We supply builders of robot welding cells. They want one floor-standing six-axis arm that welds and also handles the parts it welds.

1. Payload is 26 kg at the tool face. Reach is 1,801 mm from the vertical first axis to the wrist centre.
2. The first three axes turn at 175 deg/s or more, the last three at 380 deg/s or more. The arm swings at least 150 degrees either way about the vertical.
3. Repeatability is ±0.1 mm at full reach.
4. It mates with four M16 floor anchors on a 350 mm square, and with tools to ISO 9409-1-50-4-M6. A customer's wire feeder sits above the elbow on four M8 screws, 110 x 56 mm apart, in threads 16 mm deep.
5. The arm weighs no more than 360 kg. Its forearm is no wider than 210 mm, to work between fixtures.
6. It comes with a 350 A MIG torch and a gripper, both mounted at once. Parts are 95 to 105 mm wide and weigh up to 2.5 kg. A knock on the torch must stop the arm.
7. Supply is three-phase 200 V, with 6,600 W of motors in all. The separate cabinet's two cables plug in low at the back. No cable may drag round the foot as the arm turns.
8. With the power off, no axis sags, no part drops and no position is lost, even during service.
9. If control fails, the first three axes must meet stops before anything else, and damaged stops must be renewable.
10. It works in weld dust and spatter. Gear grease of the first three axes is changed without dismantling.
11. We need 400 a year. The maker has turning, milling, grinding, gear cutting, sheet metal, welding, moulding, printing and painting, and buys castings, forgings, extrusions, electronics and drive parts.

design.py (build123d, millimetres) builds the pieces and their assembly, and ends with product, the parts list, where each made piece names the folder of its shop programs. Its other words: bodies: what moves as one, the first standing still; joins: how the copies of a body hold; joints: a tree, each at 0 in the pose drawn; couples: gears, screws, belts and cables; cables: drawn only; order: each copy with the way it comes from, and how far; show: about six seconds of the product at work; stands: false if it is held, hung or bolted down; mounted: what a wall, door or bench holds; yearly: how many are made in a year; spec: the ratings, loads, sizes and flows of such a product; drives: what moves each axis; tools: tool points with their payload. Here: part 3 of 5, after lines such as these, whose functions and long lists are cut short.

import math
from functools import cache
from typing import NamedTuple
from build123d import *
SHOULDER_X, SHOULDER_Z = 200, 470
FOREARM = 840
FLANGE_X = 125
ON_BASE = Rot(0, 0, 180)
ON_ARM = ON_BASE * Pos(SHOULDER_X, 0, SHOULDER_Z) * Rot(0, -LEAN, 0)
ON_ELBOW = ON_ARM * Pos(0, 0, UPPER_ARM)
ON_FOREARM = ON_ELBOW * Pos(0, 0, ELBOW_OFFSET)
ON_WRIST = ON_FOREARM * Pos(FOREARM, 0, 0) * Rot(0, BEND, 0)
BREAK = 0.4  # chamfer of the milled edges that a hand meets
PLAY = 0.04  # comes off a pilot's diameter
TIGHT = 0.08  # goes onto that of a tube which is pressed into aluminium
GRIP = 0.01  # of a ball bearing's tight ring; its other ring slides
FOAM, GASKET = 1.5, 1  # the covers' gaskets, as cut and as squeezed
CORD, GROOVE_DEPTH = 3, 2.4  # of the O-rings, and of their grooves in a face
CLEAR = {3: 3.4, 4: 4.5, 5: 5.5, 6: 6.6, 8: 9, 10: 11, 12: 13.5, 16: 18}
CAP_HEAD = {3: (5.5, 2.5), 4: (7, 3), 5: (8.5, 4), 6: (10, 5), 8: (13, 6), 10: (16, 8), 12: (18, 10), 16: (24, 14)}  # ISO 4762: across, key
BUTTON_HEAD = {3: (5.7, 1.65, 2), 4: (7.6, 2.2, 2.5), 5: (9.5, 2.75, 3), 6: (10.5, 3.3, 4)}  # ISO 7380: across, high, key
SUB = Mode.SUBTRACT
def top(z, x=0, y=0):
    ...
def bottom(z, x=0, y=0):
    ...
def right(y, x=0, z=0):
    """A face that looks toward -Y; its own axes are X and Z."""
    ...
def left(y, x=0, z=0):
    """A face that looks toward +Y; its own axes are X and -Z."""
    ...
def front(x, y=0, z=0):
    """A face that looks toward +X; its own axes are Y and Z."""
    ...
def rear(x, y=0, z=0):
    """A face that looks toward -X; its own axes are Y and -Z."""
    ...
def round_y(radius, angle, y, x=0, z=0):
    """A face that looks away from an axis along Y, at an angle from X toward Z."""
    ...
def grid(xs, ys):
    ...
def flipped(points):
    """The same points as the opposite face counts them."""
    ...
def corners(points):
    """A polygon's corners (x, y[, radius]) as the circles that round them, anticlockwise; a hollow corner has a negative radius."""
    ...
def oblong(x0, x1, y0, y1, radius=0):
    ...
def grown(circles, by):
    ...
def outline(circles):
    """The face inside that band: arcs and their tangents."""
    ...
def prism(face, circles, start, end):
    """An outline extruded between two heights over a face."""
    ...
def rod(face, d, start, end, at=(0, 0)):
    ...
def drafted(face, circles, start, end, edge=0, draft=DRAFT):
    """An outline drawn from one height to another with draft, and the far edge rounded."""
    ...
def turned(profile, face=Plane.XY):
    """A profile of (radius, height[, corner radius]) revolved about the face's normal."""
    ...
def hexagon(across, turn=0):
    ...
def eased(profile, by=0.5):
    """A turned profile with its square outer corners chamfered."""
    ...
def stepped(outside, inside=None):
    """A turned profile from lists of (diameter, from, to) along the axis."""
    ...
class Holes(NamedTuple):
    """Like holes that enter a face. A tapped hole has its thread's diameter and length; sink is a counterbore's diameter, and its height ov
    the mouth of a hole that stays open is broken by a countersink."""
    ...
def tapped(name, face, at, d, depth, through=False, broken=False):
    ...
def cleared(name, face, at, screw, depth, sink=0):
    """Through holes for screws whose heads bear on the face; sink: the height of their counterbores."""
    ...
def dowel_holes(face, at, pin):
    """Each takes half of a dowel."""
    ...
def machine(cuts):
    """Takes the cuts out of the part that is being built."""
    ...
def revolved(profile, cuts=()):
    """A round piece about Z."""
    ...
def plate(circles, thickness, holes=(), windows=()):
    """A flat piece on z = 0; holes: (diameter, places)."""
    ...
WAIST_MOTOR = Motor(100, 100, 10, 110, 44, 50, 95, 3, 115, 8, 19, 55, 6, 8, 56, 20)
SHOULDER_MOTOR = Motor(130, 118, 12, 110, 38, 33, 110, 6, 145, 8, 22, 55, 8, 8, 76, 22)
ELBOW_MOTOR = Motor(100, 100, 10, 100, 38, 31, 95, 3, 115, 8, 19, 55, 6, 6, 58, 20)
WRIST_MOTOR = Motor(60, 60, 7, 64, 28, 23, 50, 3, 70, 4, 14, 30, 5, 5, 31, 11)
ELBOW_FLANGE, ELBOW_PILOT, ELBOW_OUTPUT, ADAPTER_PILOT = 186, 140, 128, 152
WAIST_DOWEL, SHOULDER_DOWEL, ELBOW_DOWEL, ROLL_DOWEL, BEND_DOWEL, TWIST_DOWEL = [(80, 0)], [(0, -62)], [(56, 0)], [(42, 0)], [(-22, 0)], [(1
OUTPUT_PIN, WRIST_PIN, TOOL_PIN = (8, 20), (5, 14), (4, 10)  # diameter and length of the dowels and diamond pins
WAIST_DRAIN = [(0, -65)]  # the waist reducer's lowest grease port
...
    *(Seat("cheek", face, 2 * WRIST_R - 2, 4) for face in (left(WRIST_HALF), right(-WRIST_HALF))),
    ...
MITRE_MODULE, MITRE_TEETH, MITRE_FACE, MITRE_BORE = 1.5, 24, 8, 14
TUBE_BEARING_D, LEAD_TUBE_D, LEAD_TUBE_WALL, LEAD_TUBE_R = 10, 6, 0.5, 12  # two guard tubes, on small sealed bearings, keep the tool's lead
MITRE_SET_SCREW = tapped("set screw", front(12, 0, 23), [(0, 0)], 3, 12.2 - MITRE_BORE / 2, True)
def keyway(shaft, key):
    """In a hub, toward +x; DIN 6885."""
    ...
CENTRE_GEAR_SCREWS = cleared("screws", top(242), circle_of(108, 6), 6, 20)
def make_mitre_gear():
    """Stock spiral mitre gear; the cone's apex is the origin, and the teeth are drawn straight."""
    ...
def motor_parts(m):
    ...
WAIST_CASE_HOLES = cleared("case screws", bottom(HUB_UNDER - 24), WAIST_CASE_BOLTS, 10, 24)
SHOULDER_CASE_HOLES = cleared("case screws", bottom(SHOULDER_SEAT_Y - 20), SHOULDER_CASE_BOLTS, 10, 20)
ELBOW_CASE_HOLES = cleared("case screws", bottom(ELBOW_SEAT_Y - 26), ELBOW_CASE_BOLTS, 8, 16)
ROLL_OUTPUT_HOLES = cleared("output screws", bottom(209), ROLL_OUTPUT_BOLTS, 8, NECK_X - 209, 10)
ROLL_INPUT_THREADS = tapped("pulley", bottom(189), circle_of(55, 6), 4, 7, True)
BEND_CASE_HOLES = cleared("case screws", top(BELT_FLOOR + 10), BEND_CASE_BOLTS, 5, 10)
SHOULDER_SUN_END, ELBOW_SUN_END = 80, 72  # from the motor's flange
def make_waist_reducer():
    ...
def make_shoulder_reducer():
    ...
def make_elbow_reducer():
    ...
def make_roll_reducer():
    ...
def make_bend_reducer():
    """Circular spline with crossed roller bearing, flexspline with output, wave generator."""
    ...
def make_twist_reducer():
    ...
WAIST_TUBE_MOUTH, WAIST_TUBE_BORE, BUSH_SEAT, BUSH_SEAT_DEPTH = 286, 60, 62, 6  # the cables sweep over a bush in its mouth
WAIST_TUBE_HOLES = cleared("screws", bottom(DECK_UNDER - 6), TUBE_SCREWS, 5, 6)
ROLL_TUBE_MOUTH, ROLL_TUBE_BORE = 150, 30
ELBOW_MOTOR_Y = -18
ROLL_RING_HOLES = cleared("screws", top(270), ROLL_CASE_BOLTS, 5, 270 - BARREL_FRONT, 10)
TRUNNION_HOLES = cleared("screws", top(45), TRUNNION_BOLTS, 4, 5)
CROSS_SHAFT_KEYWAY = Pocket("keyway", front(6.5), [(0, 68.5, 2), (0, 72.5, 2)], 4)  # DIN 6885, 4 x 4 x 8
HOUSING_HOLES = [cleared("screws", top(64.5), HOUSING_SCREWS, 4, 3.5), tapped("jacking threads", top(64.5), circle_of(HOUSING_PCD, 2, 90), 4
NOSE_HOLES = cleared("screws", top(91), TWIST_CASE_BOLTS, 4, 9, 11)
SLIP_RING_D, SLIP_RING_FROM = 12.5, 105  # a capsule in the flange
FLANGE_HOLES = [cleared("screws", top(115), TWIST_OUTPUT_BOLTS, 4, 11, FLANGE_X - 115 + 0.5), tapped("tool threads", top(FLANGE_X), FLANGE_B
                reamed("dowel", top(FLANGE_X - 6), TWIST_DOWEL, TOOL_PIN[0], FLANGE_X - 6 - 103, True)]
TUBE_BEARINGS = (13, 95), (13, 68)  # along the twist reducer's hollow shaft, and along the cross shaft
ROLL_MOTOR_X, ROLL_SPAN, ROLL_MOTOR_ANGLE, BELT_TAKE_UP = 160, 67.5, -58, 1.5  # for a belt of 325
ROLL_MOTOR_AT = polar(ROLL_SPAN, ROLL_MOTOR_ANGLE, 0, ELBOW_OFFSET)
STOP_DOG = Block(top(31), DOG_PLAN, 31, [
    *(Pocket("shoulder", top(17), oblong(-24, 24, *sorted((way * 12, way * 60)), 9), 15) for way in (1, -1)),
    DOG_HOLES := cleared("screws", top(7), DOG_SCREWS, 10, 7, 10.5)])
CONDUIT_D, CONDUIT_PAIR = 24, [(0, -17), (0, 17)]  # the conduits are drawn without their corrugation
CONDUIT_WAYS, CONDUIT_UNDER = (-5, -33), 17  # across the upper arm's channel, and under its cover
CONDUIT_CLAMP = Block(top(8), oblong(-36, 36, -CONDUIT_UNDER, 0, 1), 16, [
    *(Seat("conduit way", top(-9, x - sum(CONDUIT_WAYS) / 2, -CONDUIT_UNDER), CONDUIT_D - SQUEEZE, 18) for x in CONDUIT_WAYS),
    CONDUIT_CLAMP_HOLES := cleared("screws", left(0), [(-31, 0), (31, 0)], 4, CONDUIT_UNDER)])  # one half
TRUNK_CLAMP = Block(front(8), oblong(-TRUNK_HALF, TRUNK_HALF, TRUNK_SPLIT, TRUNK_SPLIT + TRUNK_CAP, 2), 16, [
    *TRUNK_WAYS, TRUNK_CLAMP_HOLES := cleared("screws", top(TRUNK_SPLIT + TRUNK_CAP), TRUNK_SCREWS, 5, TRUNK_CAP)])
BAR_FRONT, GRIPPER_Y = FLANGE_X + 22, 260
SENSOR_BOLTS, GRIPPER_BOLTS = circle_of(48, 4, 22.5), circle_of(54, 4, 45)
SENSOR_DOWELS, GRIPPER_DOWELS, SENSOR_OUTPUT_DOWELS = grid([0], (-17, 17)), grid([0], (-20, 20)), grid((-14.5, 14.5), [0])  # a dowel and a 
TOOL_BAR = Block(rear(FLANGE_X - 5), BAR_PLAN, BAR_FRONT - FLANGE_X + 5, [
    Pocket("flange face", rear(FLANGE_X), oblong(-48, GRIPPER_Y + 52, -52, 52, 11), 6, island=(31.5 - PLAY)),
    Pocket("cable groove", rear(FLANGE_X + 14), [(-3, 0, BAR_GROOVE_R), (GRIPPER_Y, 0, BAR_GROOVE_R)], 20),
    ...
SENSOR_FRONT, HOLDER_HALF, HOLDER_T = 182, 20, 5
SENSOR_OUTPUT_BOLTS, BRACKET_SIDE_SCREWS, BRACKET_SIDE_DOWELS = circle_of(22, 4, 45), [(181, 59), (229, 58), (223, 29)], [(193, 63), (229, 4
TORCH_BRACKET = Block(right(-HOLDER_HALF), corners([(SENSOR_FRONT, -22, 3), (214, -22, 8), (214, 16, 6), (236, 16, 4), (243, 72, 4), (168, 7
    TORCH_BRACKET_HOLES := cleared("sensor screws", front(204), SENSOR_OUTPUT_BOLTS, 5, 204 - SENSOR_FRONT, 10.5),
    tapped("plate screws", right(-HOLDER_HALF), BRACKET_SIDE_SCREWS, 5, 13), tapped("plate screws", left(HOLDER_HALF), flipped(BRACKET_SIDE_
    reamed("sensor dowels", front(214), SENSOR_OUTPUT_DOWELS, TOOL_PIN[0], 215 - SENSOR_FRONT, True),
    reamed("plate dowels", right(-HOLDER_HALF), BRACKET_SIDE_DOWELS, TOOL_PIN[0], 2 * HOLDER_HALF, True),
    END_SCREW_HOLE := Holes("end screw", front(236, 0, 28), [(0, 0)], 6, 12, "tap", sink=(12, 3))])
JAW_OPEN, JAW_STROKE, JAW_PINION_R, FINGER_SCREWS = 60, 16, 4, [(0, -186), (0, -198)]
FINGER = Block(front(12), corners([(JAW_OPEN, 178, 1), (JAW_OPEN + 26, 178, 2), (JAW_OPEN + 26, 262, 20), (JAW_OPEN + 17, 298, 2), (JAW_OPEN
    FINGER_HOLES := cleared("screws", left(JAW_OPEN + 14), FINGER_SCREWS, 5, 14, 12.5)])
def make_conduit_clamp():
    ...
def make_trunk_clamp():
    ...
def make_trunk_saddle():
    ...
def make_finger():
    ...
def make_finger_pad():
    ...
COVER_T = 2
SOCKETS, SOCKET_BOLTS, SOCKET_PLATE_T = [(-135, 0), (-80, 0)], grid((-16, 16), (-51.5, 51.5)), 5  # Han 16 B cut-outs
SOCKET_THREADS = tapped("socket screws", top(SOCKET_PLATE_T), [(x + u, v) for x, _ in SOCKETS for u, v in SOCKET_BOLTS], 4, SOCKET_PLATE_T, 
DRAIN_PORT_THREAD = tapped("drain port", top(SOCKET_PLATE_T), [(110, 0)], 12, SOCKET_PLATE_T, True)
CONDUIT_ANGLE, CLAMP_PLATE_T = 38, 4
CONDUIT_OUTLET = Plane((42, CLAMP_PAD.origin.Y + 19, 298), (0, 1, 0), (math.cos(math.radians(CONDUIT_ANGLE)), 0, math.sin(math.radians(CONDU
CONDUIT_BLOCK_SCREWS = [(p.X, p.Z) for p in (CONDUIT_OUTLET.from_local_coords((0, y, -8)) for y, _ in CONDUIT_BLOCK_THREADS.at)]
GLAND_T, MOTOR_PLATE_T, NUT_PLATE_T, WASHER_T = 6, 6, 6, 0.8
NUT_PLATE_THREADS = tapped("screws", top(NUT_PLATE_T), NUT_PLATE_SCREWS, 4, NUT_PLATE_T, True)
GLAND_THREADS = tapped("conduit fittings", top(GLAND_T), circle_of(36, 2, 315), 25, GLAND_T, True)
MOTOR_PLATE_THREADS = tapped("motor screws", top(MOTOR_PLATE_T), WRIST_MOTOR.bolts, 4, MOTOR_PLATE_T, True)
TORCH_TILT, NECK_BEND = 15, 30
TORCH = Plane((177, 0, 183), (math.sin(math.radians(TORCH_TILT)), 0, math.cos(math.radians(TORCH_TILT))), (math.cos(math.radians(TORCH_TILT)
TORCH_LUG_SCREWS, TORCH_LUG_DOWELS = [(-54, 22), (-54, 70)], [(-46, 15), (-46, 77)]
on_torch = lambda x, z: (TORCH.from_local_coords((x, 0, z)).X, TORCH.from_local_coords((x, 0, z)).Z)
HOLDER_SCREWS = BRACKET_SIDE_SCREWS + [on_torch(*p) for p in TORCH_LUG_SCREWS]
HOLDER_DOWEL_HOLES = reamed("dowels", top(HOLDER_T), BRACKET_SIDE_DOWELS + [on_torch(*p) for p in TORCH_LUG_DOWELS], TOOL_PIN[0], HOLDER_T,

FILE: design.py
ARM_COVER_FLAT, ARM_COVER_FLARE, ARM_COVER_FLANGES, COVER_BEND_R = (226, 590), 20, (60, 74), 2
CLAMP_ON_FLANGE = 34
CONDUIT_CLAMP_SCREWS = [(sum(CONDUIT_WAYS) / 2 + x, CLAMP_ON_FLANGE) for x, _ in CONDUIT_CLAMP_HOLES.at]
TIE_HOLES = [(sum(CONDUIT_WAYS) / 2 + x, ARM_COVER_FLANGES[1] - 9) for x in (-24, -8, 8, 24)]  # along the upper flange's end
LUG_T, LUG_BEND_R, LUG_HALF, LUG_FOOT, LUG_FACE, LUG_HEIGHT, LUG_EYE = 6, 9, 35, -18, 31, 108, (79, 36)


SOCKET_PLATE, LID_PLATE, ELBOW_COVER = oblong(-173, 173, -63, 63, 6), oblong(-42, 42, -55, 55, 5), grown(ELBOW_SIDE, -13)
INLET_CAP_THREADS = tapped("inlet cap screws", top(3), SHOULDER_CAP_SCREWS, 4, 3, True)


def gasket(circles, window, *holes):
    """Closed-cell foam between a cover and its casting."""
    return plate(circles, FOAM, holes, [window])


def make_socket_plate_gasket():
    return gasket(SOCKET_PLATE, SOCKET_WINDOW, (CLEAR[5], SOCKET_PLATE_SCREWS))


def make_lid_gasket():
    return gasket(LID_PLATE, LID_WINDOW, (CLEAR[4], LID_SCREWS))


def make_elbow_cover_gasket():
    return gasket(ELBOW_COVER, ELBOW_WINDOW, (CLEAR[4], ELBOW_COVER_SCREWS), (CLEAR[6], ELBOW_POSTS))


def make_barrel_cap_gasket():
    return gasket([(0, 0, BARREL_CAP_R)], [(0, 0, BARREL_WINDOW / 2)], (CLEAR[5], BARREL_CAP_SCREWS))


def make_gland_gasket():
    return gasket([(0, 0, GLAND_R - 1)], GLAND_WINDOW, (CLEAR[5], GLAND_SCREWS))


def make_belt_cover_gasket():
    return gasket(FOREARM_COVER, BELT_ROOM, (CLEAR[4], FOREARM_COVER_SCREWS))


def edges_broken(blank, cuts=(), bends=()):
    """A flat cover with both edges of its outline chamfered; bends: each y at which it runs into a bend."""
    with BuildPart() as cover:
        add(blank)
        rims = [edge for face in cover.faces().filter_by(Plane.XY) for edge in face.outer_wire().edges()]
        chamfer([edge for edge in rims if all(abs(edge.center().Y - y) > BREAK for y in bends)], BREAK)
        machine(cuts)
    return cover.part


def socket_plate_blank():
    return plate(SOCKET_PLATE, SOCKET_PLATE_T, [(CLEAR[5], SOCKET_PLATE_SCREWS)], [oblong(x - 17.5, x + 17.5, -41, 41, 3) for x, _ in SOCKETS])


def make_socket_plate():
    return edges_broken(socket_plate_blank(), [SOCKET_THREADS, DRAIN_PORT_THREAD])


def make_box_lid():
    return plate(LID_PLATE, COVER_T, [(CLEAR[4], LID_SCREWS)])


def make_rating_plate():
    return plate(oblong(-53, 53, -35, 35, 4), 1, [(CLEAR[3], RATING_SCREWS)])


def deck_cover_blank():
    rim = [(-114, 190, 8), (-166, 176, 16), (0, 0, TURRET_R - 4), (-30, -208, 9), (-30, -112, 8), (-92, -96, -8), (-108, 48, 8), (-116, 70, -8), (-116, 166, -8)]
    return plate(rim, COVER_T, [(CLEAR[5], DECK_SCREWS), (36, [tuple(STOP_POST.origin)[:2]])])


def make_deck_cover():
    return edges_broken(deck_cover_blank())


def make_clamp_plate():
    return plate(corners([(-46, 236, 4), (44, 236, 5), (82, 296, 5), (50, 354, 5), (4, 330, 8), (-46, 320, 4)]), CLAMP_PLATE_T, [(CLEAR[8], CLAMP_SCREWS), (CLEAR[4], CONDUIT_BLOCK_SCREWS)])


def make_shoulder_cap():
    return plate([(0, 0, 29)], 3, [(CLEAR[4], SHOULDER_CAP_SCREWS)])


def make_inlet_cap():
    return plate([(0, 0, 30)], 3, [(CLEAR[4], SHOULDER_CAP_SCREWS)])


def elbow_cap_blank():
    """The grease inlet is reached through its middle."""
    return plate([(0, 0, 68)], 3, [(CLEAR[4], ELBOW_CAP_SCREWS), (28, [(0, 0)])])

def make_elbow_cap():
    with BuildPart() as part:
        add(elbow_cap_blank())
        machine([INLET_CAP_THREADS])
    return part.part


def make_barrel_cap():
    return plate([(0, 0, BARREL_CAP_R)], COVER_T, [(CLEAR[5], BARREL_CAP_SCREWS)])


def elbow_cover_blank():
    return plate(ELBOW_COVER, COVER_T, [(CLEAR[4], ELBOW_COVER_SCREWS), (CLEAR[6], ELBOW_POSTS)])


def make_elbow_cover():
    return edges_broken(elbow_cover_blank())


def belt_cover_blank(more_screws=()):
    return plate(FOREARM_COVER, COVER_T, [(CLEAR[4], [*FOREARM_COVER_SCREWS, *more_screws])])


def make_bend_belt_cover():
    return edges_broken(belt_cover_blank())


def make_twist_belt_cover():
    return edges_broken(belt_cover_blank(NUT_PLATE_SCREWS))


def nut_plate_blank():
    """Behind the right cover, it takes the screws of a user's cable clamp."""
    return plate(oblong(480, 522, -21, 21, 4), NUT_PLATE_T)


def make_nut_plate():
    with BuildPart() as part:
        add(nut_plate_blank())
        machine([NUT_PLATE_THREADS])
    return part.part


def gland_plate_blank():
    return plate([(0, 0, GLAND_R - 1)], GLAND_T, [(CLEAR[5], GLAND_SCREWS)])


def make_gland_plate():
    with BuildPart() as part:
        add(gland_plate_blank())
        machine([GLAND_THREADS])
    return part.part


def motor_plate_blank():
    """Its slots set the belt's tension."""
    return plate(oblong(-58, 47, -30, 30, 6), MOTOR_PLATE_T, [(WRIST_MOTOR.pilot + 0.3, [(0, 0)])], [[(x - 1.5, y, 2.3), (x + 1.5, y, 2.3)] for x, y in PLATE_SCREWS])


def make_motor_plate():
    with BuildPart() as part:
        add(motor_plate_blank())
        machine([MOTOR_PLATE_THREADS])
    return part.part


def holder_plate_blank():
    return plate(corners([(*on_torch(-39, 2), 4), (163, 120, 20), (163, 50, 10), (206, 15, 6), (238, 15, 4), (*on_torch(-39, 92), 4)]), HOLDER_T, [(CLEAR[5], HOLDER_SCREWS)])


def make_holder_plate():
    with BuildPart() as part:
        add(holder_plate_blank())
        machine([HOLDER_DOWEL_HOLES])
    return part.part


def arm_cover_panels():
    """The middle panel, and for each flange its root's two ends, and its flat measured from the root."""
    edges = lambda z: (arm_edge(ARM_BACK, z, 7), arm_edge(ARM_FRONT, z, 7))
    low, high = ARM_COVER_FLAT
    with BuildSketch() as middle:
        with BuildLine():
            for side in (0, 1):  # the sides run square into the bends
                ThreePointArc((edges(low)[side], low + COVER_T), (edges((low + high) / 2)[side], (low + high) / 2), (edges(high)[side], high - COVER_T))
            for z, inward in ((low, COVER_T), (high, -COVER_T)):
                back, ahead = edges(z)
                Polyline((back, z + inward), (back, z), (ahead, z), (ahead, z + inward))
        make_face()
        with Locations(*ARM_COVER_SCREWS):
            Circle(CLEAR[5] / 2, mode=SUB)
    flanges = []
    for z, way, length in zip(ARM_COVER_FLAT, (-1, 1), ARM_COVER_FLANGES):
        back, ahead = edges(z)
        rim = corners([(back, 0), (ahead, 0), (ahead, way * 6), (ahead + 8, way * 0.5 * length, 4), (ahead - 24, way * length, 4), (back - 8, way * length, 4), (back, way * 8)])
        flanges.append((z, way, back, ahead, plate(rim, COVER_T, [(CLEAR[4], [(x, way * along) for x, along in CONDUIT_CLAMP_SCREWS]), *[(3.5, TIE_HOLES)] * (way > 0)])))
    return middle.sketch, flanges


def flange_place(z, way):
    """Where a flange of the arm cover lies once it is bent."""
    return Pos(0, z, COVER_T + COVER_BEND_R) * Rot(way * ARM_COVER_FLARE, 0, 0) * Pos(0, 0, -COVER_T - COVER_BEND_R)


def make_arm_cover():
    """Both ends flare out to lead the conduits in."""
    middle, flanges = arm_cover_panels()
    panel = edges_broken(extrude(middle, COVER_T, dir=(0, 0, 1)), bends=ARM_COVER_FLAT)
    with BuildPart() as cover:
        add(panel)
        for z, way, back, ahead, flat in flanges:
            with BuildSketch(right(z), mode=Mode.PRIVATE) as root:
                add(outline(oblong(back, ahead, 0, COVER_T)))
                chamfer(root.vertices(), BREAK)
            hinge = Axis((0, z, COVER_T + COVER_BEND_R), (way, 0, 0))
            add([Solid.revolve(root.sketch.face(), ARM_COVER_FLARE, hinge), flange_place(z, way) * edges_broken(flat, bends=[0])])
    return cover.part


def make_lifting_lug():
    height, eye = LUG_EYE
    with BuildPart() as lug:
        with BuildSketch(front(0)):
            add(outline(corners([(LUG_FOOT, 0), (LUG_FACE, 0, LUG_BEND_R + LUG_T), (LUG_FACE, LUG_HEIGHT), (LUG_FACE - LUG_T, LUG_HEIGHT), (LUG_FACE - LUG_T, LUG_T, LUG_BEND_R), (LUG_FOOT, LUG_T)])))
        extrude(amount=LUG_HALF, both=True)
        machine([Holes("eye", left(LUG_FACE), [(0, -height)], eye, LUG_T, through=True), cleared("screws", top(LUG_T), TOWER_SCREWS, 10, LUG_T)])
    return lug.part


# ================================================================ belts and pulleys, HTD 5M

BELT_PITCH, BELT_BACK = 5, 1.7


class Pulley(NamedTuple):
    teeth: int
    belt: float
    bore: float
    key: float
    flanges: int

    @property
    def radius(self):
        return self.teeth * BELT_PITCH / (2 * math.pi) - 0.57

    @property
    def set_screw(self):
        return tapped("set screw", rear(-self.radius, 0, self.belt / 2 + 1.5), [(0, 0)], 4, self.radius - self.bore / 2 + 0.5, True)


# The motor's pulley, and the driven one, which is open toward the cover so that the belt slides on.
BEND_PULLEYS, TWIST_PULLEYS, ROLL_PULLEYS = (Pulley(20, 12, 14, 5, 2), Pulley(26, 12, 14, 5, 1)), (Pulley(25, 9, 14, 5, 2), Pulley(21, 9, 18, 4, 1)), (Pulley(20, 12, 14, 5, 2), Pulley(52, 12, 44, 0, 0))
KEYED_PULLEYS = [*BEND_PULLEYS, *TWIST_PULLEYS, ROLL_PULLEYS[0]]
BEND_PULLEY_Y, TWIST_PULLEY_Y, ROLL_PULLEY_X = 72, -64.5, 174
ROLL_PULLEY_HOLES = cleared("screws", bottom(6), ROLL_INPUT_THREADS.at, 4, 9, 6.5)


def make_pulley(p):
    """Keyed, with a set screw; the roll reducer's is screwed to its input."""
    width = p.belt + 3
    with BuildPart() as pulley:
        with BuildSketch():
            Circle(p.radius)
            with PolarLocations(p.radius - 0.55, p.teeth, 180):
                Circle(1.6, mode=SUB)
        extrude(amount=width)
        for z in (0, width - 1)[:p.flanges]:
            add(rod(Plane.XY, 2 * p.radius + 5, z, z + 1))
        add([rod(Plane.XY, p.bore, 0, width), *([prism(Plane.XY, keyway(p.bore, p.key), 0, width)] if p.key else [])], mode=SUB)
        machine([p.set_screw if p.key else ROLL_PULLEY_HOLES])
    return pulley.part


def make_belt(pulleys, span):
    """Drawn by its back, from the driven pulley's axis."""
    inside = [(-span, 0, pulleys[0].radius), (0, 0, pulleys[1].radius)]
    return plate(grown(inside, BELT_BACK), pulleys[0].belt, windows=[inside])


# ================================================================ gripper, shock sensor and torch

GRIPPER_THREADS = tapped("gripper screws", bottom(BAR_FRONT), GRIPPER_BOLTS, 5, 11)
JAW_THREADS = tapped("finger screws", left(JAW_OPEN), FINGER_SCREWS, 5, 12, True)
SENSOR_HOLES = cleared("screws", top(171), SENSOR_BOLTS, 4, 171 - BAR_FRONT, 6)
SENSOR_THREADS = tapped("bracket screws", top(SENSOR_FRONT), SENSOR_OUTPUT_BOLTS, 5, 10)
TORCH_THREADS = [tapped("holder screws", right(-HOLDER_HALF), TORCH_LUG_SCREWS, 5, 13), tapped("holder screws", left(HOLDER_HALF), flipped(TORCH_LUG_SCREWS), 5, 13)]
TORCH_LENGTH, NECK_D, NECK_STRAIGHT, NECK_BEND_R, WIRE_BORE = 228, 17, 307, 100, 5
NECK_END = Pos(-NECK_BEND_R, 0, NECK_STRAIGHT) * Rot(0, -NECK_BEND, 0) * Pos(NECK_BEND_R, 0, 0)  # where the bend ends
WIRE_TIP = 110
TOOL_PLUG, GRIPPER_PLUGS = 6, [(0, 0), (-10, 0)]  # keyed plugs stand so far out of the backs of gripper and sensor


def make_gripper_case():
    with BuildPart() as case:
        add(revolved(eased([(0, BAR_FRONT), (39, BAR_FRONT), (39, 170), (0, 170)], 1.5), [GRIPPER_THREADS, dowel_holes(bottom(BAR_FRONT), GRIPPER_DOWELS, TOOL_PIN)]))
        add([rod(bottom(BAR_FRONT), 7, 0, TOOL_PLUG, p) for p in GRIPPER_PLUGS])
    return case.part


def make_gripper_guide():
    with BuildPart() as guide:
        add(revolved(eased([(0, 170), (JAW_OPEN - 12 - JAW_STROKE, 170), (JAW_OPEN - 12 - JAW_STROKE, 191), (22, 191), (22, 199), (0, 199)], 1.5)))
        for angle in (0, 180):
            add([prism(Plane.XY, oblong(JAW_PINION_R, 12.05, -14 - JAW_STROKE, 40), 176.95, 187.05).rotate(Axis.Z, angle),
                 prism(Plane.XY, oblong(4.9, 11.1, -14 - JAW_STROKE, -8), 187, 190.1).rotate(Axis.Z, angle)], mode=SUB)
        add(turned([(0, 171.95), (3.03, 171.95), (3.03, 176.95), (JAW_PINION_R + 0.5, 176.95), (JAW_PINION_R + 0.5, 187.05), (0, 187.05)]), mode=SUB)
    return guide.part


def make_gripper_pinion():
    return revolved(stepped([(6, 172, 177), (2 * JAW_PINION_R, 177, 187)]))


def make_gripper_jaw():
    """A rack with its stop lug and the head that takes the finger."""
    with BuildPart() as jaw:
        add([prism(Plane.XY, oblong(JAW_PINION_R + 0.05, 12, -14, JAW_OPEN - 12), 177, 187), prism(Plane.XY, oblong(5, 11, -14, -8), 187, 190),
             prism(left(0), oblong(-12, 12, -206, -172, 3), JAW_OPEN - 12, JAW_OPEN)])
        machine([JAW_THREADS])
    return jaw.part


def make_shock_sensor():
    return revolved(stepped([(7, BAR_FRONT - TOOL_PLUG, BAR_FRONT), (58, BAR_FRONT, 158), (55, 158, 162), (58, 162, 176), (36, 176, SENSOR_FRONT)]),
                    [SENSOR_HOLES, SENSOR_THREADS, dowel_holes(bottom(BAR_FRONT), SENSOR_DOWELS, TOOL_PIN), dowel_holes(top(SENSOR_FRONT), SENSOR_OUTPUT_DOWELS, TOOL_PIN)])


def make_torch_body():
    section = lambda z, a, b, r: top(z) * outline(oblong(-a, a, -b, b, r))
    with BuildPart() as body:
        loft([section(0, 33, 25, 10), section(5, 37, 29, 13), section(134, 37, 29, 13), section(138, 34, 26, 13), section(165, 36, 27, 15), section(TORCH_LENGTH - 4, 21, 19, 12), section(TORCH_LENGTH, 18, 16, 11)], ruled=True)
        add([prism(right(0), oblong(-66, -30, 10, 82, 4), -HOLDER_HALF, HOLDER_HALF), drafted(front(0, 0, 96), [(0, 0, 7)], 30, 42, 1)])
        add([drafted(right(0, -14, z), [(0, 0, 4)], way * 28, way * 30.5, 1) for z in (16, 108) for way in (1, -1)])  # heads of the shell's screws
        add(rod(Plane.XY, WIRE_BORE, 0, TORCH_LENGTH), mode=SUB)
        machine([*TORCH_THREADS, dowel_holes(right(-HOLDER_HALF), TORCH_LUG_DOWELS, TOOL_PIN), dowel_holes(left(HOLDER_HALF), flipped(TORCH_LUG_DOWELS), TOOL_PIN)])
    return body.part


def make_torch_neck():
    ring = plate([(0, 0, NECK_D / 2)], 1, [(WIRE_BORE, [(0, 0)])]).faces().sort_by(Axis.Z)[0]
    with BuildPart() as neck:
        add([Solid.extrude(Pos(0, 0, TORCH_LENGTH) * ring, (0, 0, NECK_STRAIGHT - TORCH_LENGTH)),
             Solid.revolve(Pos(0, 0, NECK_STRAIGHT) * ring, NECK_BEND, Axis((-NECK_BEND_R, 0, NECK_STRAIGHT), (0, -1, 0))),
             NECK_END * Solid.extrude(ring, (0, 0, 2))])
    return neck.part


def make_torch_insulator():
    return revolved(stepped([(19, 2, 26), (13, 26, 50)], [(WIRE_BORE, 2, 50)]))


def make_torch_nozzle():
    return revolved([(6.5, 26), (9.5, 26), (9.5, 88), (8.5, WIRE_TIP - 10), (7, WIRE_TIP - 10), (8, 88), (8, 50), (6.5, 50)])


def make_contact_tip():
    return revolved([(0.7, 50), (4.5, 50), (4.5, 84), (2.5, WIRE_TIP - 12), (0.7, WIRE_TIP - 12)])


def make_torch_sleeve():
    """The end of the power cable's strain relief."""
    return revolved(stepped([(18, -238, -222), (23, -222, -194), (20, -194, -186), (27, -186, 0)], [(WIRE_BORE, -238, 0)]))


def make_sleeve_ring():
    return revolved(stepped([(24, -194, -186)], [(20, -194, -186)]))


def make_cable_clamp():
    """With the branch for the torch's control lead."""
    with BuildPart() as clamp:
        add(turned([(0, -132), (17, -132, 2), (21, -118, 10), (21, -48, 10), (17, -35, 2), (0, -35)]))
        add(prism(right(0), corners([(-10, -38), (-52, -72, 8), (-52, -100, 4), (-30, -104, 3), (-18, -92), (-10, -92)]), -12, 12))
        add([drafted(right(0, 12, z), [(0, 0, 6)], 0, way * 20, 1) for z in (-112, -52) for way in (1, -1)])
        add(rod(Plane.XY, 27, -140, 0), mode=SUB)
    return clamp.part


# ================================================================ standard parts

def key_socket(across, face, depth):
    return prism(top(face), hexagon(across), -depth, 1)


@cache
def fastener(standard, d, length):
    with BuildPart() as screw:
        shank = [(0, -length), (0.4 * d, -length), (d / 2, 0.1 * d - length), (d / 2, 0)]
        if standard == "ISO4762":
            head, key = CAP_HEAD[d]
            add(turned(shank + [(head / 2, 0), (head / 2, 0.9 * d), (head / 2 - 0.1 * d, d), (0, d)]))
            add(key_socket(key, d, 0.55 * d), mode=SUB)
        elif standard == "ISO7380":
            head, high, key = BUTTON_HEAD[d]
            add(turned(shank + [(head / 2, 0), (head / 2, 0.15 * high), (0.42 * head, 0.55 * high), (0.22 * head, high), (0, high)]))
            add(key_socket(key, high, 0.6 * high), mode=SUB)
        elif standard == "ISO4017":
            add([turned(shank + [(0, 0)]), prism(Plane.XY, hexagon(CAP_HEAD[d][0]), 0, 0.65 * d)])
        else:
            add(turned(shank + [(0, 0)]))
            if standard == "ISO4026":
                add(key_socket(d / 2, 0, 0.45 * d), mode=SUB)
    return screw.part


def bearing_rings(bore, outside, width):
    """The row of balls is a ridge of the inner ring."""
    land, balls, a, b = bore + 0.32 * (outside - bore), bore + 0.6 * (outside - bore), 0.35 * width, 0.65 * width
    return (revolved(stepped([(land, 0, a), (balls, a, b), (land, b, width)], [(bore, 0, width)])),
            revolved(stepped([(outside, 0, width)], [(land + 0.06, 0, a - 0.03), (balls + 0.06, a - 0.03, b + 0.03), (land + 0.06, b + 0.03, width)])))


def lip_seal(bore, outside, width):
    r, big, t = bore / 2, outside / 2, min(1, (outside - bore) / 14)
    return revolved([(r + t, 0), (big - 0.5, 0), (big, 0.5), (big, width - 0.5), (big - 0.5, width), (big - 2 * t, width), (big - 2 * t, 2), (r + 3 * t, 2), (r + 3 * t, width - 1), (r + 0.8 * t, width - 1),
                     (r, width - 2.5), (r, width - 3.5), (r + t, 2)])


def o_ring(bore, cord=CORD):
    with BuildPart() as ring:
        Torus((bore + cord) / 2, cord / 2)
    return ring.part


def washer(bore, outside, thickness):
    return plate([(0, 0, outside / 2)], thickness, [(bore, [(0, 0)])])


def cover_plug(d, length):
    """A rubber cap whose two barbed ribs are 1 over its hole."""
    r = d / 2
    ribs = [p for z in (-length, 3 - length) for p in ((r - 0.3, z), (r + 0.5, z + 2), (r - 0.3, z + 2.3))]
    return revolved([(0, -2), (r - 3, -2), (r - 3, -length), *ribs, (r - 0.3, -0.5), (r - 0.8, 0), (0, 0)])


def stop_jacket(pin):
    return revolved(stepped([(pin.jacket, 0, pin.height)], [(pin.jacket_bore, 0, pin.height)]))


def dowel(d, length):
    return revolved(eased([(0, 0), (d / 2, 0), (d / 2, length), (0, length)], d / 10))


def diamond_pin(d, length):
    """A round shank with room for retaining compound, and a head that is relieved but for two lands, so that it gives along X."""
    with BuildPart() as pin:
        add(revolved(stepped([(d - 2 * GRIP, 0, length / 2), (d - PLAY, length / 2, length)])))
        add([prism(Plane.XY, corners([(0, -0.66 * d), (way * d, -0.66 * d), (way * d, 0.66 * d), (0, 0.66 * d), (way * 0.4 * d, 0)]), length / 2, length) for way in (1, -1)], mode=SUB)
    return pin.part


def make_pulley_key():
    return plate(CROSS_SHAFT_KEYWAY.circles, CROSS_SHAFT_KEYWAY.height)


def make_slip_ring():
    """The capsule that turns with the flange, and the hollow shaft that stands with the guard tube."""
    start, stub = SLIP_RING_FROM, LEAD_TUBE_D - 2 * LEAD_TUBE_WALL
    return (revolved(stepped([(SLIP_RING_D - PLAY, start, FLANGE_X - 6)], [(stub + 0.06, start, start + 2), (8.06, start + 2, start + 11), (0, start + 11, FLANGE_X - 6)])),
            revolved(stepped([(stub - PLAY, start - 6, start + 2.05), (8, start + 2.05, start + 10.95)], [(3.6, start - 6, start), (0, start, start + 10.95)])))


def make_tube_bush():
    return revolved(eased([(13.5, 8), (13.5, -3), (18, -3), (18, 0), (ROLL_TUBE_BORE / 2, 0), (ROLL_TUBE_BORE / 2, 8)], 1))


def make_waist_tube_bush():
    """Flush with the tube's bore, and rounded where the cables leave."""
    bore, spigot = WAIST_TUBE_BORE / 2, (BUSH_SEAT + TIGHT) / 2
    return revolved([(bore, 0.5 - BUSH_SEAT_DEPTH), (spigot - 0.5, 0.5 - BUSH_SEAT_DEPTH), (spigot, 1.5 - BUSH_SEAT_DEPTH), (spigot, 0), (35, 0), (35, 4, 1), (bore, 4, 3.5)])


def make_drain_nipple():
    with BuildPart() as nipple:
        add([turned(stepped([(10, -8, 0), (12, 0, 34)], [(6, -8, 34)])), prism(Plane.XY, hexagon(11), 34, 40)])
        add(rod(Plane.XY, 6, 33, 41), mode=SUB)
    return nipple.part


OUTLET_PLUG_THREAD = tapped("plug", top(OUTLET_LENGTH), [(0, 0)], 8, 9)


def make_grease_outlet():
    return revolved(stepped([(10, -6, 0), (12, 0, OUTLET_LENGTH)], [(6, -6, OUTLET_LENGTH)]), [OUTLET_PLUG_THREAD])


def make_lead_clamp():
    """P-clip: its screw is the origin."""
    centre = (LEAD_CLAMP_REACH, LEAD_CLAMP_D / 2 + 1.5)
    with BuildPart() as clamp:
        add([rod(front(0), LEAD_CLAMP_D + 3, -6, 6, centre), prism(Plane.XY, oblong(-6, 6, -6, LEAD_CLAMP_REACH - 2, 2), 0, 1.6)])
        add([rod(front(0), LEAD_CLAMP_D, -7, 7, centre), rod(Plane.XY, CLEAR[5], 0, 2)], mode=SUB)
    return clamp.part


def make_tube_fitting():
    with BuildPart() as fitting:
        add([turned(stepped([(12, -8, 0), (10, 0, 6)])), prism(Plane.XY, hexagon(17), 0, 4), prism(Plane.XY, hexagon(12), 6, 13)])
        add(rod(Plane.XY, LEAD_TUBE_D, -9, 14), mode=SUB)
    return fitting.part


def nut(d, height):
    return plate(hexagon(CAP_HEAD[d][0]), height, [(d, [(0, 0)])])


def make_earth_lug():
    with BuildPart() as lug:
        add([prism(Plane.XY, [(0, 0, 7.5), (12, 0, 3)], 0, 1), rod(front(11, 0, 1.5), 5.6, 0, 9)])
        add(rod(Plane.XY, 8.4, 0, 1), mode=SUB)
    return lug.part


def buffer(d, height, stud, length):
    return revolved([(0, -length), (stud / 2, -length), (stud / 2, 0), (d / 2, 0), (d / 2, height, 2), (0, height)])


def make_eye_bolt():
    """DIN 580 M12."""
    with BuildPart() as eye:
        add(turned([(0, -20.5), (6, -20.5), (6, 0), (15, 0), (15, 4), (10, 10), (0, 10)]))
        add(Solid.make_torus(21, 6, right(0, 0, 27)))
    return eye.part


SOCKET_HOLES = cleared("screws", top(5.5), SOCKET_BOLTS, 4, 5.5)
LEVER_PIVOT, LEVER_PIN_D = (26, 18), 4


def make_socket(face, coding):
    """Bulkhead housing with the face of its insert at a height, its two coding pins, and the levers' rivets."""
    with BuildPart() as socket:
        add([prism(Plane.XY, oblong(-21.5, 21.5, -56.5, 56.5, 4), 0, 5.5), prism(Plane.XY, oblong(-21.5, 21.5, -46.5, 46.5, 5), 0, 29), prism(Plane.XY, oblong(-17, 17, -40, 40, 3), -14, 0)])
        add(prism(Plane.XY, oblong(-18.5, 18.5, -43.5, 43.5, 3), face, 30), mode=SUB)
        add([rod(Plane.XY, 4, face, 28, p) for p in coding])
        add([rod(front(0), d, *sorted((way * start, way * end)), p) for way in (1, -1) for p in grid((-LEVER_PIVOT[0], LEVER_PIVOT[0]), LEVER_PIVOT[1:]) for d, start, end in ((LEVER_PIN_D, 21, 24), (7, 23.5, 25))])
        machine([SOCKET_HOLES])
    return socket.part


def make_power_socket():
    """Pins: three modules each with one large motor's phases and four brake cores, and one with the wrist motors' phases."""
    modules = (-27, -9, 9)
    with BuildPart() as socket:
        add(make_socket(14, [(-13.5, -39), (13.5, 39)]))
        add([rod(Plane.XY, 4, 14, 24, p) for p in grid((-10, 0, 10), [y - 3 for y in modules])])
        add([rod(Plane.XY, 1.6, 14, 22, p) for p in grid((-10.5, -3.5, 3.5, 10.5), [*(y + 4 for y in modules), 23, 27, 31])])
    return socket.part


def make_signal_socket():
    """Forty female contacts."""
    with BuildPart() as socket:
        add(make_socket(24, [(-13.5, 39), (13.5, 39)]))
        add([rod(Plane.XY, 2, 14, 25, p) for p in grid((-10.5, -3.5, 3.5, 10.5), [6.5 * (k - 4.5) for k in range(10)])], mode=SUB)
    return socket.part


def make_socket_lever():
    cheek = corners([(20, 12, 5), (36, 10, 6), (66, 34, 6), (72, 46, 2), (62, 52, 2), (46, 34, 8), (32, 46, 3), (24, 42, 3), (30, 28, 4), (18, 24, 5)])
    with BuildPart() as lever:
        add([*(prism(front(0), cheek, *sorted((way * 21.5, way * 23.5))) for way in (1, -1)), prism(front(0), corners([(64, 36, 1), (70, 45, 1), (63, 50, 1), (59, 44, 1)]), -22, 22)])
        add(rod(front(0), LEVER_PIN_D, -25, 25, LEVER_PIVOT), mode=SUB)
    return lever.part


FITTING_BORE = 20


def make_conduit_fitting():
    with BuildPart() as fitting:
        add([turned(stepped([(25, -12, 0), (28, 0, 8), (31, 8, 20)])), prism(Plane.XY, hexagon(29, 0), 0, 6)])
        add([rod(Plane.XY, FITTING_BORE, -13, 8), rod(Plane.XY, CONDUIT_D + 0.2, 8, 21)], mode=SUB)
    return fitting.part


ELBOW_BEND_R, ELBOW_ANGLE = 24, 45
ELBOW_MOUTH = Pos(-ELBOW_BEND_R, 0, 6) * Rot(0, -ELBOW_ANGLE, 0) * Pos(ELBOW_BEND_R, 0, 0)


def make_conduit_elbow():
    """Its bend swivels on the threaded stub."""
    with BuildPart() as fitting:
        add([turned(stepped([(25, -12, 0), (28, 0, 6)])), prism(Plane.XY, hexagon(29, 0), 0, 5)])
        add(rod(Plane.XY, FITTING_BORE, -13, 6), mode=SUB)
        add(Solid.revolve(top(6) * outline([(0, 0, 13)]).cut(outline([(0, 0, FITTING_BORE / 2)])).face(), ELBOW_ANGLE, Axis((-ELBOW_BEND_R, 0, 6), (0, -1, 0))))
        add(ELBOW_MOUTH * turned(stepped([(28, 0, 12)], [(FITTING_BORE, 0, 3), (CONDUIT_D + 0.2, 3, 12)])))
    return fitting.part


def make_user_port():
    """With its cap on."""
    with BuildPart() as port:
        add([turned(stepped([(12, -10, 0), (19, 0, 16), (21, 16, 22)])), prism(Plane.XY, hexagon(22), 0, 5)])
        add(rod(Plane.XY, 8, -11, 16), mode=SUB)
    return port.part


def spacer(d, stud, length):
    """Hexagon, male and female."""
    with BuildPart() as post:
        add([rod(Plane.XY, d, -stud, 0), prism(Plane.XY, hexagon(d + 5), 0, length)])
        add(rod(Plane.XY, d, length - 10, length), mode=SUB)
    return post.part


# ================================================================ where the pieces stand

def on(frame, face, turn=0):
    return frame * Location(face) * Rot(0, 0, turn)


AT_WAIST_GEAR = ON_BASE * Rot(0, 0, WAIST_MOTOR_ANGLE)
AT_WAIST_MOTOR = on(ON_BASE, bottom(HUB_TOP, *WAIST_MOTOR_AT), 180)
AT_WAIST_ROTOR = AT_WAIST_MOTOR * Rot(0, 0, -WAIST_MOTOR_ANGLE - 180 / WAIST_PINION)
AT_SHOULDER = on(ON_BASE, SHOULDER_AXIS)
AT_SHOULDER_OUTPUT = on(ON_ARM, left(0))
AT_SHOULDER_MOTOR = on(ON_BASE, right(SHOULDER_MOTOR_Y, SHOULDER_X, SHOULDER_Z), 225)
AT_ELBOW = on(ON_ELBOW, left(0))
AT_ELBOW_MOTOR = on(ON_ELBOW, right(ELBOW_MOTOR_Y))
AT_ROLL = on(ON_FOREARM, front(0))
AT_ROLL_PULLEY = AT_ROLL * Pos(0, 0, ROLL_PULLEY_X)
AT_ROLL_MOTOR = on(ON_ELBOW, front(ROLL_MOTOR_X, *ROLL_MOTOR_AT))
AT_BEND = on(ON_FOREARM, left(0, FOREARM))
AT_BEND_PLATE, AT_TWIST_PLATE = on(ON_FOREARM, left(BELT_FLOOR, BEND_MOTOR_X)), on(ON_FOREARM, right(-BELT_FLOOR, TWIST_MOTOR_X))
AT_BEND_MOTOR, AT_TWIST_MOTOR = AT_BEND_PLATE * Rot(0, 0, 180), AT_TWIST_PLATE * Rot(0, 0, 180)
AT_TRUNNION, AT_TWIST = on(ON_WRIST, right(0)), on(ON_WRIST, front(0))
AT_PULLEYS = [AT_BEND_MOTOR * Pos(0, 0, BEND_PULLEY_Y - BELT_FLOOR), AT_BEND * Pos(0, 0, BEND_PULLEY_Y), AT_TWIST_MOTOR * Pos(0, 0, -TWIST_PULLEY_Y - BELT_FLOOR), AT_TRUNNION * Pos(0, 0, -TWIST_PULLEY_Y),
              AT_ROLL_MOTOR * Pos(0, 0, ROLL_PULLEY_X - ROLL_MOTOR_X)]
AT_MITRES = [AT_TRUNNION * Rot(0, 0, 180 / MITRE_TEETH), AT_TWIST]
AT_TUBE_BEARINGS = [frame * Pos(0, 0, z) for frame, zs in zip((AT_TWIST, AT_TRUNNION), TUBE_BEARINGS) for z in zs]
AT_GRIPPER = on(ON_WRIST, front(0, GRIPPER_Y))
AT_JAWS = [AT_GRIPPER, AT_GRIPPER * Rot(0, 0, 180)]
AT_TORCH = on(ON_WRIST, TORCH)
AT_NOZZLE = AT_TORCH * NECK_END
AT_SLOPE = on(ON_BASE, SLOPE.offset(GASKET))
AT_SOCKETS = [AT_SLOPE * Pos(x, y, SOCKET_PLATE_T) for x, y in SOCKETS]
AT_EARTH = on(ON_BASE, EARTH_PAD.offset(-20).reverse(), 180)  # inside the box
AT_LID = on(ON_BASE, LID.offset(GASKET))
AT_OUTLET, AT_GLAND = on(ON_BASE, CONDUIT_OUTLET), on(ON_ELBOW, GLAND.offset(GASKET))
AT_ELBOW_COVER, AT_BARREL_CAP = on(ON_ELBOW, left(ELBOW_LEFT + GASKET)), on(ON_ELBOW, BARREL_CAP.offset(GASKET))
AT_TRUNK_CLAMPS = [on(ON_BASE, TRUNK_PAD), on(ON_BASE, BASE_TRUNK_PAD, 180)]
AT_CLAMP_POSTS = [on(ON_ELBOW, left(ELBOW_RIGHT + ELBOW_WALL, *ELBOW_CLAMP_AT), 180), on(ON_FOREARM, left(8 - BELT_FLOOR, *FOREARM_CLAMP_AT), 180)]
AT_LEAD_CLAMPS = [on(ON_BASE, LEAD_CLAMP), *(place * Pos(0, 0, CLAMP_POST) for place in AT_CLAMP_POSTS)]
AT_DRAIN, AT_DRAIN_PORT = on(ON_BASE, bottom(DECK_TOP, *WAIST_DRAIN[0])), AT_SLOPE * DRAIN_PORT_THREAD.places()[0]
AT_GREASE_OUTLET = on(ON_ELBOW, round_y(ADAPTER_PILOT / 2, OUTLET_ANGLE, OUTLET_Y))
AT_ELBOW_CAP = on(ON_ELBOW, right(CAP_Y))
AT_FITTINGS = [AT_OUTLET * Pos(x, y, 0) for x, y in CONDUIT_PAIR] + [AT_GLAND * place for place in GLAND_THREADS.places()]
AT_ARM_COVER = on(ON_ARM, right(ARM_OUTER))
AT_FLANGES = [AT_ARM_COVER * flange_place(z, way) * Pos(0, way * CLAMP_ON_FLANGE, 0) for z, way in zip(ARM_COVER_FLAT, (-1, 1))]

AT_CONDUIT_CLAMPS = [place * Pos(sum(CONDUIT_WAYS) / 2, 0, -CONDUIT_UNDER) * Rot(angle, 0, 0) * Pos(0, CONDUIT_UNDER, 0) for place in AT_FLANGES for angle in (90, -90)]
AT_FOREARM_COVERS = [on(ON_FOREARM, left(FOREARM_HALF + GASKET)), on(ON_FOREARM, right(-FOREARM_HALF - GASKET))]
AT_HOLDER_PLATES = [on(ON_WRIST, right(y)) for y in (HOLDER_HALF + HOLDER_T, -HOLDER_HALF)]


def spots(frame, points, z=0):
    return [frame * Pos(x, y, z) for x, y in points]


def heads(frame, holes, above=0):
    return [frame * place for place in holes.places(above)]


def under(cover):
    """Where its gasket lies."""
    return cover * Pos(0, 0, -GASKET)


def pinned(frame, face, at, pin, centre=(0, 0)):
    """Half in a face, and with its X on the line from the pilot or dowel that centres the joint."""
    return on(frame, face) * Pos(*at, -pin[1] / 2) * Rot(0, 0, math.degrees(math.atan2(at[1] - centre[1], at[0] - centre[0])))


AT_OUTPUT_PINS = [pinned(ON_BASE, top(DECK_TOP), *WAIST_DOWEL, OUTPUT_PIN), pinned(ON_ARM, right(SHOULDER_FACE_Y), *SHOULDER_DOWEL, OUTPUT_PIN), pinned(ON_ELBOW, right(ELBOW_FACE_Y), *ELBOW_DOWEL, OUTPUT_PIN)]
AT_WRIST_PINS = [pinned(ON_FOREARM, rear(NECK_X), *ROLL_DOWEL, WRIST_PIN), pinned(ON_WRIST, right(BEND_FACE_Y), *BEND_DOWEL, WRIST_PIN)]
# The left holder plate locates the torch, and the right one only clamps it.
TOOL_PIN_PAIRS = [(BAR_DOWEL_HOLES.face, *BAR_DOWEL_HOLES.at[:2]), (BAR_DOWEL_HOLES.face, *BAR_DOWEL_HOLES.at[2:]), (front(SENSOR_FRONT), *SENSOR_OUTPUT_DOWELS),
                  (right(HOLDER_HALF), *HOLDER_DOWEL_HOLES.at[:2]), (right(HOLDER_HALF), *HOLDER_DOWEL_HOLES.at[2:])]
AT_TOOL_DOWELS = [pinned(ON_WRIST, face, first, TOOL_PIN) for face, first, _ in TOOL_PIN_PAIRS]
AT_TOOL_PINS = [*(pinned(ON_WRIST, face, second, TOOL_PIN, first) for face, first, second in TOOL_PIN_PAIRS), pinned(ON_WRIST, front(104), *TWIST_DOWEL, TOOL_PIN)]


class Screws(NamedTuple):
    body: str
    standard: str
    d: int
    length: int
    places: list


# Cap screws are class 12.9. Those that turn fast, take knocks or clamp softly are set with thread lock; plugs, and the waist motor's flange, with sealant.
CAP, BUTTON, HEX, SET = "ISO4762", "ISO7380", "ISO4017", "ISO4026"
SCREWS = {
    "Waist output screw": Screws("base", CAP, 12, 40, heads(ON_BASE, WAIST_OUTPUT_HOLES)),
    "Guard tube screw": Screws("base", CAP, 5, 16, heads(ON_BASE, WAIST_TUBE_HOLES)),
    "Socket plate screw": Screws("base", BUTTON, 5, 16, spots(AT_SLOPE, SOCKET_PLATE_SCREWS, SOCKET_PLATE_T)),
    "Socket screw": Screws("base", CAP, 4, 10, [p for place in AT_SOCKETS for p in heads(place, SOCKET_HOLES)]),
    "Lid screw": Screws("base", BUTTON, 4, 10, spots(AT_LID, LID_SCREWS, COVER_T)),
    "Rating plate screw": Screws("base", BUTTON, 3, 6, spots(on(ON_BASE, RATING_PAD), RATING_SCREWS, 1)),
    "Earth screw": Screws("base", HEX, 8, 40, [on(ON_BASE, EARTH_PAD)]),
    "Inspection plug": Screws("base", HEX, 10, 12, [on(ON_BASE, INSPECTION_HOLE)]),
    "Waist case screw": Screws("turret", CAP, 10, 40, heads(ON_BASE, WAIST_CASE_HOLES)),
    "Centre gear screw with thread lock": Screws("waist input", CAP, 6, 30, heads(AT_WAIST_GEAR, CENTRE_GEAR_SCREWS)),
    "Waist pinion screw with thread lock": Screws("waist rotor", CAP, 8, 20, [AT_WAIST_ROTOR * Pos(0, 0, 57.5)]),
    "Waist motor screw": Screws("turret", CAP, 8, 20, heads(AT_WAIST_MOTOR, WAIST_MOTOR.holes)),
    "Stop dog screw with thread lock": Screws("turret", CAP, 10, 20, heads(on(ON_BASE, DOG), DOG_HOLES)),
    "Lifting lug screw with thread lock": Screws("turret", CAP, 10, 20, spots(on(ON_BASE, TOWER), TOWER_SCREWS, LUG_T)),
    "Eye post stud": Screws("turret", "ROD", 12, 40, [on(ON_BASE, EYE_POST.offset(20))]),
    "Trunk clamp screw with thread lock": Screws("", CAP, 5, 60, [p for place in AT_TRUNK_CLAMPS for p in heads(place, TRUNK_CLAMP_HOLES)]),
    "Lead clamp screw": Screws("", BUTTON, 5, 10, [place * Pos(0, 0, 1.6) for place in AT_LEAD_CLAMPS]),
    "Deck screw": Screws("turret", BUTTON, 5, 10, spots(ON_BASE, DECK_SCREWS, TURRET_TOP + COVER_T)),
    "Clamp plate screw with thread lock": Screws("turret", CAP, 8, 20, spots(on(ON_BASE, CLAMP_PAD), CLAMP_SCREWS, CLAMP_PLATE_T)),
    "Conduit block screw": Screws("turret", CAP, 4, 12, spots(on(ON_BASE, CLAMP_PAD), CONDUIT_BLOCK_SCREWS, CLAMP_PLATE_T)),
    "Grease plug": Screws("turret", SET, 10, 10, [on(ON_BASE, port) for port in GREASE_PORTS]),
    "Shoulder case screw": Screws("turret", CAP, 10, 40, heads(AT_SHOULDER, SHOULDER_CASE_HOLES)),
    "Shoulder motor screw": Screws("turret", CAP, 8, 25, heads(AT_SHOULDER_MOTOR, SHOULDER_MOTOR.holes)),
    "Shoulder input screw with thread lock": Screws("shoulder rotor", CAP, 8, 40, [AT_SHOULDER_MOTOR * Pos(0, 0, SHOULDER_SUN_END + 1)]),
    "Shoulder output screw": Screws("upper arm", CAP, 10, 45, heads(ON_ARM, SHOULDER_OUTPUT_HOLES)),
    "Hub plug": Screws("upper arm", SET, 10, 10, [on(ON_ARM, port.face.offset(-2)) for port in HUB_PORTS] + heads(ON_ARM, STOP_PAD_PLUG)),
    "Grease inlet plug": Screws("upper arm", SET, 16, 16, [on(ON_ARM, bore.face.offset(-1)) for bore in HUB_BORES]),
    "Shoulder cap screw": Screws("upper arm", BUTTON, 4, 10, spots(on(ON_ARM, right(CAP_Y)), SHOULDER_CAP_SCREWS, 3)),
    "Stop sleeve screw with thread lock": Screws("upper arm", CAP, 12, 20, [on(ON_ARM, SHOULDER_STOP.offset(6))]),
    "Arm cover screw": Screws("upper arm", BUTTON, 5, 10, spots(AT_ARM_COVER, ARM_COVER_SCREWS, COVER_T)),
    "Conduit clamp screw": Screws("upper arm", BUTTON, 4, 40, [p for place in AT_FLANGES for p in spots(place, [(x, 0) for x, _ in CONDUIT_CLAMP_SCREWS], COVER_T)]),
    "Elbow output screw": Screws("upper arm", CAP, 10, 45, heads(ON_ARM, ELBOW_OUTPUT_HOLES)),
    "Elbow cap screw": Screws("upper arm", BUTTON, 4, 10, spots(AT_ELBOW_CAP, ELBOW_CAP_SCREWS, 3)),
    "Inlet cap screw": Screws("upper arm", BUTTON, 4, 6, spots(AT_ELBOW_CAP, SHOULDER_CAP_SCREWS, 6)),
    "Elbow case screw": Screws("elbow", CAP, 8, 45, heads(AT_ELBOW, ELBOW_CASE_HOLES)),
    "Elbow motor screw": Screws("elbow", CAP, 8, 20, heads(AT_ELBOW_MOTOR, ELBOW_MOTOR.holes)),
    "Elbow input screw with thread lock": Screws("elbow rotor", CAP, 6, 30, [AT_ELBOW_MOTOR * Pos(0, 0, ELBOW_SUN_END + 1)]),
    "Adapter plug": Screws("elbow", SET, 8, 8, heads(AT_GREASE_OUTLET, OUTLET_PLUG_THREAD)),
    "Lobe plug": Screws("elbow", SET, 10, 10, heads(ON_ELBOW, LOBE_PORT)),
    "Elbow cover screw": Screws("elbow", BUTTON, 4, 10, spots(AT_ELBOW_COVER, flipped(ELBOW_COVER_SCREWS), COVER_T)),
    "Side plug": Screws("elbow", BUTTON, 6, 8, heads(ON_ELBOW, SIDE_THREADS)),
    "Barrel cap screw": Screws("elbow", BUTTON, 5, 12, spots(AT_BARREL_CAP, BARREL_CAP_SCREWS, COVER_T)),
    "Gland plate screw": Screws("elbow", BUTTON, 5, 16, spots(AT_GLAND, GLAND_SCREWS, GLAND_T)),
    "Roll motor screw": Screws("elbow", CAP, 4, 12, heads(AT_ROLL_MOTOR, WRIST_MOTOR.holes)),
    "Roll bracket screw with thread lock": Screws("elbow", CAP, 5, 20, spots(on(ON_ELBOW, BRACKET_PAD), BRACKET_SCREWS, 11)),
    "Roll pulley screw with thread lock": Screws("roll input", CAP, 4, 16, heads(AT_ROLL_PULLEY, ROLL_PULLEY_HOLES)),
    "Roll case screw": Screws("elbow", CAP, 5, 70, heads(AT_ROLL, ROLL_RING_HOLES)),
    "Roll output screw": Screws("forearm", CAP, 8, 90, heads(AT_ROLL, ROLL_OUTPUT_HOLES)),
    "Bend case screw": Screws("forearm", CAP, 5, 20, heads(AT_BEND, BEND_CASE_HOLES)),
    "Bend motor screw": Screws("forearm", CAP, 4, 12, heads(AT_BEND_MOTOR, WRIST_MOTOR.holes)),
    "Twist motor screw": Screws("forearm", CAP, 4, 12, heads(AT_TWIST_MOTOR, WRIST_MOTOR.holes)),
    "Motor plate screw with thread lock": Screws("forearm", CAP, 4, 14, [p for place in (AT_BEND_PLATE, AT_TWIST_PLATE) for p in spots(place, PLATE_SCREWS, MOTOR_PLATE_T + WASHER_T)]),
    "Pulley set screw with thread lock": Screws("", SET, 4, 4, [on(place, rear(-p.bore / 2 - 4, 0, p.belt / 2 + 1.5)) for place, p in zip(AT_PULLEYS, KEYED_PULLEYS)]),
    "Mitre set screw with thread lock": Screws("", SET, 3, 4, [on(place, MITRE_SET_SCREW.face.offset((MITRE_BORE - PLAY) / 2 - 8)) for place in AT_MITRES]),
    "Forearm cover screw": Screws("forearm", BUTTON, 4, 10, [p for place in AT_FOREARM_COVERS for p in spots(place, FOREARM_COVER_SCREWS, COVER_T)]),
    "Nut plate screw": Screws("forearm", BUTTON, 4, 8, spots(AT_FOREARM_COVERS[1], NUT_PLATE_SCREWS, COVER_T)),
    "Bearing housing screw": Screws("forearm", BUTTON, 4, 10, heads(on(ON_FOREARM, right(0, FOREARM)), HOUSING_HOLES[0])),
    "Bend output screw": Screws("wrist", CAP, 6, 16, heads(ON_WRIST, BEND_OUTPUT_HOLES, 1.6)),
    "Wrist grease plug": Screws("wrist", SET, 6, 6, [p for port in WRIST_PORTS for p in heads(ON_WRIST, port, -0.5)]),
    "Trunnion screw": Screws("wrist", CAP, 4, 12, heads(AT_TRUNNION, TRUNNION_HOLES)),
    "Nose screw": Screws("wrist", CAP, 4, 25, heads(AT_TWIST, NOSE_HOLES)),
    "Flange screw": Screws("flange", CAP, 4, 20, heads(AT_TWIST, FLANGE_HOLES[0])),
    "Tool bar screw": Screws("flange", CAP, 6, 25, heads(ON_WRIST, BAR_HOLES)),
    "Gripper screw": Screws("flange", CAP, 5, 25, heads(ON_WRIST, GRIPPER_HOLES)),
    "Finger screw with thread lock": Screws("", CAP, 5, 25, [p for place in AT_JAWS for p in heads(place, FINGER_HOLES)]),
    "Sensor screw": Screws("flange", CAP, 4, 30, heads(AT_TWIST, SENSOR_HOLES)),
    "Torch bracket screw": Screws("flange", CAP, 5, 30, heads(ON_WRIST, TORCH_BRACKET_HOLES)),
    "Bracket end screw": Screws("flange", CAP, 6, 10, heads(ON_WRIST, END_SCREW_HOLE)),
    "Holder plate screw": Screws("flange", BUTTON, 5, 16, spots(on(ON_WRIST, left(HOLDER_HALF)), flipped(HOLDER_SCREWS), HOLDER_T) + spots(AT_HOLDER_PLATES[1], HOLDER_SCREWS, HOLDER_T)),
}


def screws(name):
    s = SCREWS[name]
    return [place * fastener(s.standard, s.d, s.length) for place in s.places]


if __name__ == "__main__":
    waist_motor, shoulder_motor, elbow_motor, wrist_motor = (motor_parts(m) for m in (WAIST_MOTOR, SHOULDER_MOTOR, ELBOW_MOTOR, WRIST_MOTOR))
    waist, shoulder, elbow, roll, bend, twist = make_waist_reducer(), make_shoulder_reducer(), make_elbow_reducer(), make_roll_reducer(), make_bend_reducer(), make_twist_reducer()
    gear_bearing, wrist_bearing, shaft_bearing = bearing_rings(75, 95, 10), bearing_rings(50, 72, 12), bearing_rings(15, 28, 7)
    tube_bearing, trunk_saddle, trunk_clamp, lead_clamp, clamp_post = bearing_rings(LEAD_TUBE_D, TUBE_BEARING_D, 3), make_trunk_saddle(), make_trunk_clamp(), make_lead_clamp(), spacer(5, 8, CLAMP_POST)
    lever, fitting, belt_cover_gasket, finger_pad = make_socket_lever(), make_conduit_fitting(), make_belt_cover_gasket(), make_finger_pad()
    user_port, post, face_ring = make_user_port(), spacer(6, 9, 15), o_ring(60)
    conduit_clamp, motor_plate, mitre = make_conduit_clamp(), make_motor_plate(), make_mitre_gear()
    jaw, finger, holder_plate, conduit_elbow = make_gripper_jaw(), make_finger(), make_holder_plate(), make_conduit_elbow()
    earth_nut, clamp_nut, small_plug = nut(8, 6.8), nut(4, 3.2), cover_plug(ARM_OPENINGS[1][2], 8)
    plate_washer, bracket_washer, output_washer = washer(4.3, 9, WASHER_T), washer(5.3, 10, 1), washer(6.4, 12, 1.6)
    output_pin, wrist_pin, tool_pin, bracket_dowel, tool_dowel = diamond_pin(*OUTPUT_PIN), diamond_pin(*WRIST_PIN), diamond_pin(*TOOL_PIN), dowel(*WRIST_PIN), dowel(*TOOL_PIN)
    slip_ring, wrist_ring = make_slip_ring(), o_ring(WRIST_O_RING)
    wrist_motors = [AT_ROLL_MOTOR, AT_BEND_MOTOR, AT_TWIST_MOTOR]

    assembly = Compound(children=[
        ON_BASE * make_base(),  # Base-1
        AT_SLOPE * make_socket_plate(),  # Socket plate-1
        under(AT_SLOPE) * make_socket_plate_gasket(),  # Socket plate gasket-1
        AT_SOCKETS[0] * make_power_socket(),  # Power socket-1
        AT_SOCKETS[1] * make_signal_socket(),  # Signal socket-1
        *[AT_SOCKETS[0] * Rot(0, 0, angle) * lever for angle in (0, 180)],  # Power socket lever
        *[AT_SOCKETS[1] * Rot(0, 0, angle) * lever for angle in (0, 180)],  # Signal socket lever
